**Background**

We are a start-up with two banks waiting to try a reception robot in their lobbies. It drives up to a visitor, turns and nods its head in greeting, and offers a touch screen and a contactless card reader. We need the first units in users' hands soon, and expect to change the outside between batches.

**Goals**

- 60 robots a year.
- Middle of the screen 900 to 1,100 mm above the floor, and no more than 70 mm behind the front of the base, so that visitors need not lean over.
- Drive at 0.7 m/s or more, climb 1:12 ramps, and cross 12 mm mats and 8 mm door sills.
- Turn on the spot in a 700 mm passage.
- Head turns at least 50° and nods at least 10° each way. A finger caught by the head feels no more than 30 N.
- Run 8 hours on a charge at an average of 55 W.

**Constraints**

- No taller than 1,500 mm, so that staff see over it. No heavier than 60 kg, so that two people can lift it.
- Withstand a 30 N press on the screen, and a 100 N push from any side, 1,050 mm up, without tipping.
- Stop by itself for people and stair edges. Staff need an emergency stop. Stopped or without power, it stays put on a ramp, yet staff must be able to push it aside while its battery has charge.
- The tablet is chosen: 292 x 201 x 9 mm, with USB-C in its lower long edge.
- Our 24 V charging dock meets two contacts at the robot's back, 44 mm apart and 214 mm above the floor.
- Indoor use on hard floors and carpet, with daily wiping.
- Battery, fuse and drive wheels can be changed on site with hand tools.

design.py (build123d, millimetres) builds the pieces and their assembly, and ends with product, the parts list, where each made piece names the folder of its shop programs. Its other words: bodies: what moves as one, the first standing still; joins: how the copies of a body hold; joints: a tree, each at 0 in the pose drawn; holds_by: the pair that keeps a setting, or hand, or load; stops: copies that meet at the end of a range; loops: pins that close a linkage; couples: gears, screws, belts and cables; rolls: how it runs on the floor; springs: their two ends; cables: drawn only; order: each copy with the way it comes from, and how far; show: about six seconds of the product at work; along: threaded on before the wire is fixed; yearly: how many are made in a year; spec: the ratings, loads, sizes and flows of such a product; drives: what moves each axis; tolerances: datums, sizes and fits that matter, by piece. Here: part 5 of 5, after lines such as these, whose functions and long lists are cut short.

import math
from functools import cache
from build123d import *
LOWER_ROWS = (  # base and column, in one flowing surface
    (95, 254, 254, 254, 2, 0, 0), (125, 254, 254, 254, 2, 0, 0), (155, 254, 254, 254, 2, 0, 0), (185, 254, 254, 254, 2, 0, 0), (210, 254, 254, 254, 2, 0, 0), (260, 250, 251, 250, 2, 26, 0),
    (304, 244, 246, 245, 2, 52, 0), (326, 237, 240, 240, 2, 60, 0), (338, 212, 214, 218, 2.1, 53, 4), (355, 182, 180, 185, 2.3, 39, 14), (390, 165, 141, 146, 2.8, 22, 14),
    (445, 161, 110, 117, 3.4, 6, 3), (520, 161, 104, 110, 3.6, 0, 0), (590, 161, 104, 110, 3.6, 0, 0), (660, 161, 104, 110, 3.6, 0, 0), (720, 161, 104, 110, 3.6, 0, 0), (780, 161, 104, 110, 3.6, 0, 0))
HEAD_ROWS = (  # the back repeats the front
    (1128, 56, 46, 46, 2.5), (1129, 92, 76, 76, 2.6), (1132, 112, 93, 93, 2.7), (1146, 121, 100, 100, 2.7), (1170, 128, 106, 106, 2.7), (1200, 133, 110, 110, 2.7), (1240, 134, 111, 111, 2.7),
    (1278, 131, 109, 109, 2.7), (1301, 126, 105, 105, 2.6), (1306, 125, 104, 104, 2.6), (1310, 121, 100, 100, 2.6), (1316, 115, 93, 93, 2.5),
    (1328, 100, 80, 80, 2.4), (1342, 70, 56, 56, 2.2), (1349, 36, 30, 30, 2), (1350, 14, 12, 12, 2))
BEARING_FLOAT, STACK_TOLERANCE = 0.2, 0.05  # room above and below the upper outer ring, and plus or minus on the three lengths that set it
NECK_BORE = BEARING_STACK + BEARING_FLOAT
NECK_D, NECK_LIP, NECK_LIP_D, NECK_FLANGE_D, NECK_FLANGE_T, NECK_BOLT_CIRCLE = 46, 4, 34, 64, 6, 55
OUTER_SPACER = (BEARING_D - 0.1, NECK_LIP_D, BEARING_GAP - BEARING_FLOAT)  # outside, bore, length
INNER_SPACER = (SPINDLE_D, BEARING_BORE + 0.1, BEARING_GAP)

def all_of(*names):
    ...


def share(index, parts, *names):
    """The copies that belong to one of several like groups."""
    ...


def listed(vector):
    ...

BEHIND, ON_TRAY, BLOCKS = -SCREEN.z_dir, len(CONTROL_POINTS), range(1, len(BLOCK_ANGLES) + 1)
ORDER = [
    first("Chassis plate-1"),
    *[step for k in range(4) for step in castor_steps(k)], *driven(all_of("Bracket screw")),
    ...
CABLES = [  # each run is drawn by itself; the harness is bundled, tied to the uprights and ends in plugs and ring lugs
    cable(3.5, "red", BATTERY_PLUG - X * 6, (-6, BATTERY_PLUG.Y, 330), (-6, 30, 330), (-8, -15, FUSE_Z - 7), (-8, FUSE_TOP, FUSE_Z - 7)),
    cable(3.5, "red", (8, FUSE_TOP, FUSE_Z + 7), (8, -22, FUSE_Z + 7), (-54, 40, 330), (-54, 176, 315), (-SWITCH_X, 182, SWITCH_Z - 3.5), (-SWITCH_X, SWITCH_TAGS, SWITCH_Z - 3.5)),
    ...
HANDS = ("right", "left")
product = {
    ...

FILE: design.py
    "drives": [
        *[{"joint": f"{hand} wheel", "by": share(k, 2, "Gearmotor", "Gearmotor shaft"), "rated": 4.9, "peak": 8, "speed": 600, "brake": True} for k, hand in enumerate(HANDS)],
        {"joint": "pan", "by": all_of("Stepper", "Stepper shaft"), "rated": 0.63, "peak": 1.2, "speed": 60},
        # The crank gives 2:1 in the middle and 3.6:1 at the ends, so the saver's 0.5 N m are 18 N at the most between the head's rim and the shoulder.
        {"joint": "nod", "by": all_of("Servo", "Servo shaft"), "rated": 0.9, "peak": 1, "speed": 45},
    ],
    # Rails. 24 V, 15 A: battery, fuse, main switch, control board.
    #   Charge, 29 V 4 A: dock contacts and charger socket each come in through a diode of their own, so neither makes the other live, then through a 6.3 A fuse to the
    #   battery's side of the main switch. Switched off, the robot charges and is dead. The controller senses both, and keeps the relays open while the cord is in.
    #   Drives, 24 V, 9 A rated and 14 A peak: through two 16 A relays in series, each with its coil behind one contact of the stop button. The second closes once
    #   a resistor across it has charged the drivers. The controller senses both coils and the rail after each relay, and takes the drivers' enable line away with them.
    #   This rail feeds the wheel drivers, the stepper driver and the 6 V rail.
    #   Brakes, 24 V, 0.2 A each: fed through the stop button and switched by the board. Stopped, off or flat, their springs give 3 N m a wheel: 240 mm from full
    #   speed, and nearly twice what a 1:12 ramp asks. The release rocker feeds them from the battery while it is held, for pushing the robot.
    #   Computer, 24 V: through a 2 A resettable fuse.  12 V, 3 A: the tablet's hub.  6 V, 3 A: the servo, 2.5 A at stall.  5 V, 1 A: controller, sensors, face board.
    # Wheel motors with their encoders: one cable each to its driver, which takes power (black) and signals (grey) from the board; brakes: a lead each (blue) from the board.
    # A hit is felt without a bumper: each driver reports its current, and a jump in it while the encoder slows, or a jolt of the inertial unit, opens the relays.
    # A shunt in the servo's feed does the same for the head, which then goes back to level.
    # Stepper, 1.5 A: the board's DRV8825.  Servo, home switch, drop sensors, ultrasonic sensors, dock receiver, stop button, release rocker, face board: a socket each on the board.
    # The drop sensors' plugs and sockets are 3-pin, 8 x 4, the ultrasonic sensors' 4-pin, 7 x 5, at both ends of the lead, so that neither plug fits the other's socket.
    # Scanner, depth camera and head camera: USB to the computer.  Control board: a serial lead to it.  Microphones: face board, then the audio lead to the computer.
    # The tablet's hub: 12 V through the right arm, Ethernet to the computer through the left; USB to tablet, card reader with its lamp, and the loudspeakers' amplifier.
    "cables": CABLES,
    "order": ORDER,
    "tolerances": {name: {"general": "ISO 2768-mK", "datums": [[foot / 2 - 0.5, 0, 0]], "features": [{"at": [bore / 2 + 0.5, 0, length], "place": STACK_TOLERANCE}]} for name, (foot, bore, length) in (
        ("Neck housing", (NECK_D, NECK_LIP_D, NECK_BORE)), ("Outer spacer", OUTER_SPACER), ("Inner spacer", INNER_SPACER))},
    "show": [
        {"move": {"roll": 300}, "seconds": 1.5},
        {"move": {"pan": 45}, "seconds": 0.8},
        {"move": {"pan": -45}, "seconds": 1.5},
        {"move": {"pan": 0, "nod": -10}, "seconds": 0.8},
        {"move": {"nod": 15}, "seconds": 0.7},
        {"move": {"nod": 0}, "seconds": 0.5},
        {"light": True, "seconds": 0.5},
    ],
    "spec": {"size": [2 * LOWER_ROWS[0][1], None, HEAD_ROWS[-1][0]], "grams": 48000,
             "volts": 24, "watts": 55, "run_hours": 8,
             "loads": [{"on": "Tablet-1", "newtons": 30, "way": listed(BEHIND)}]},
}
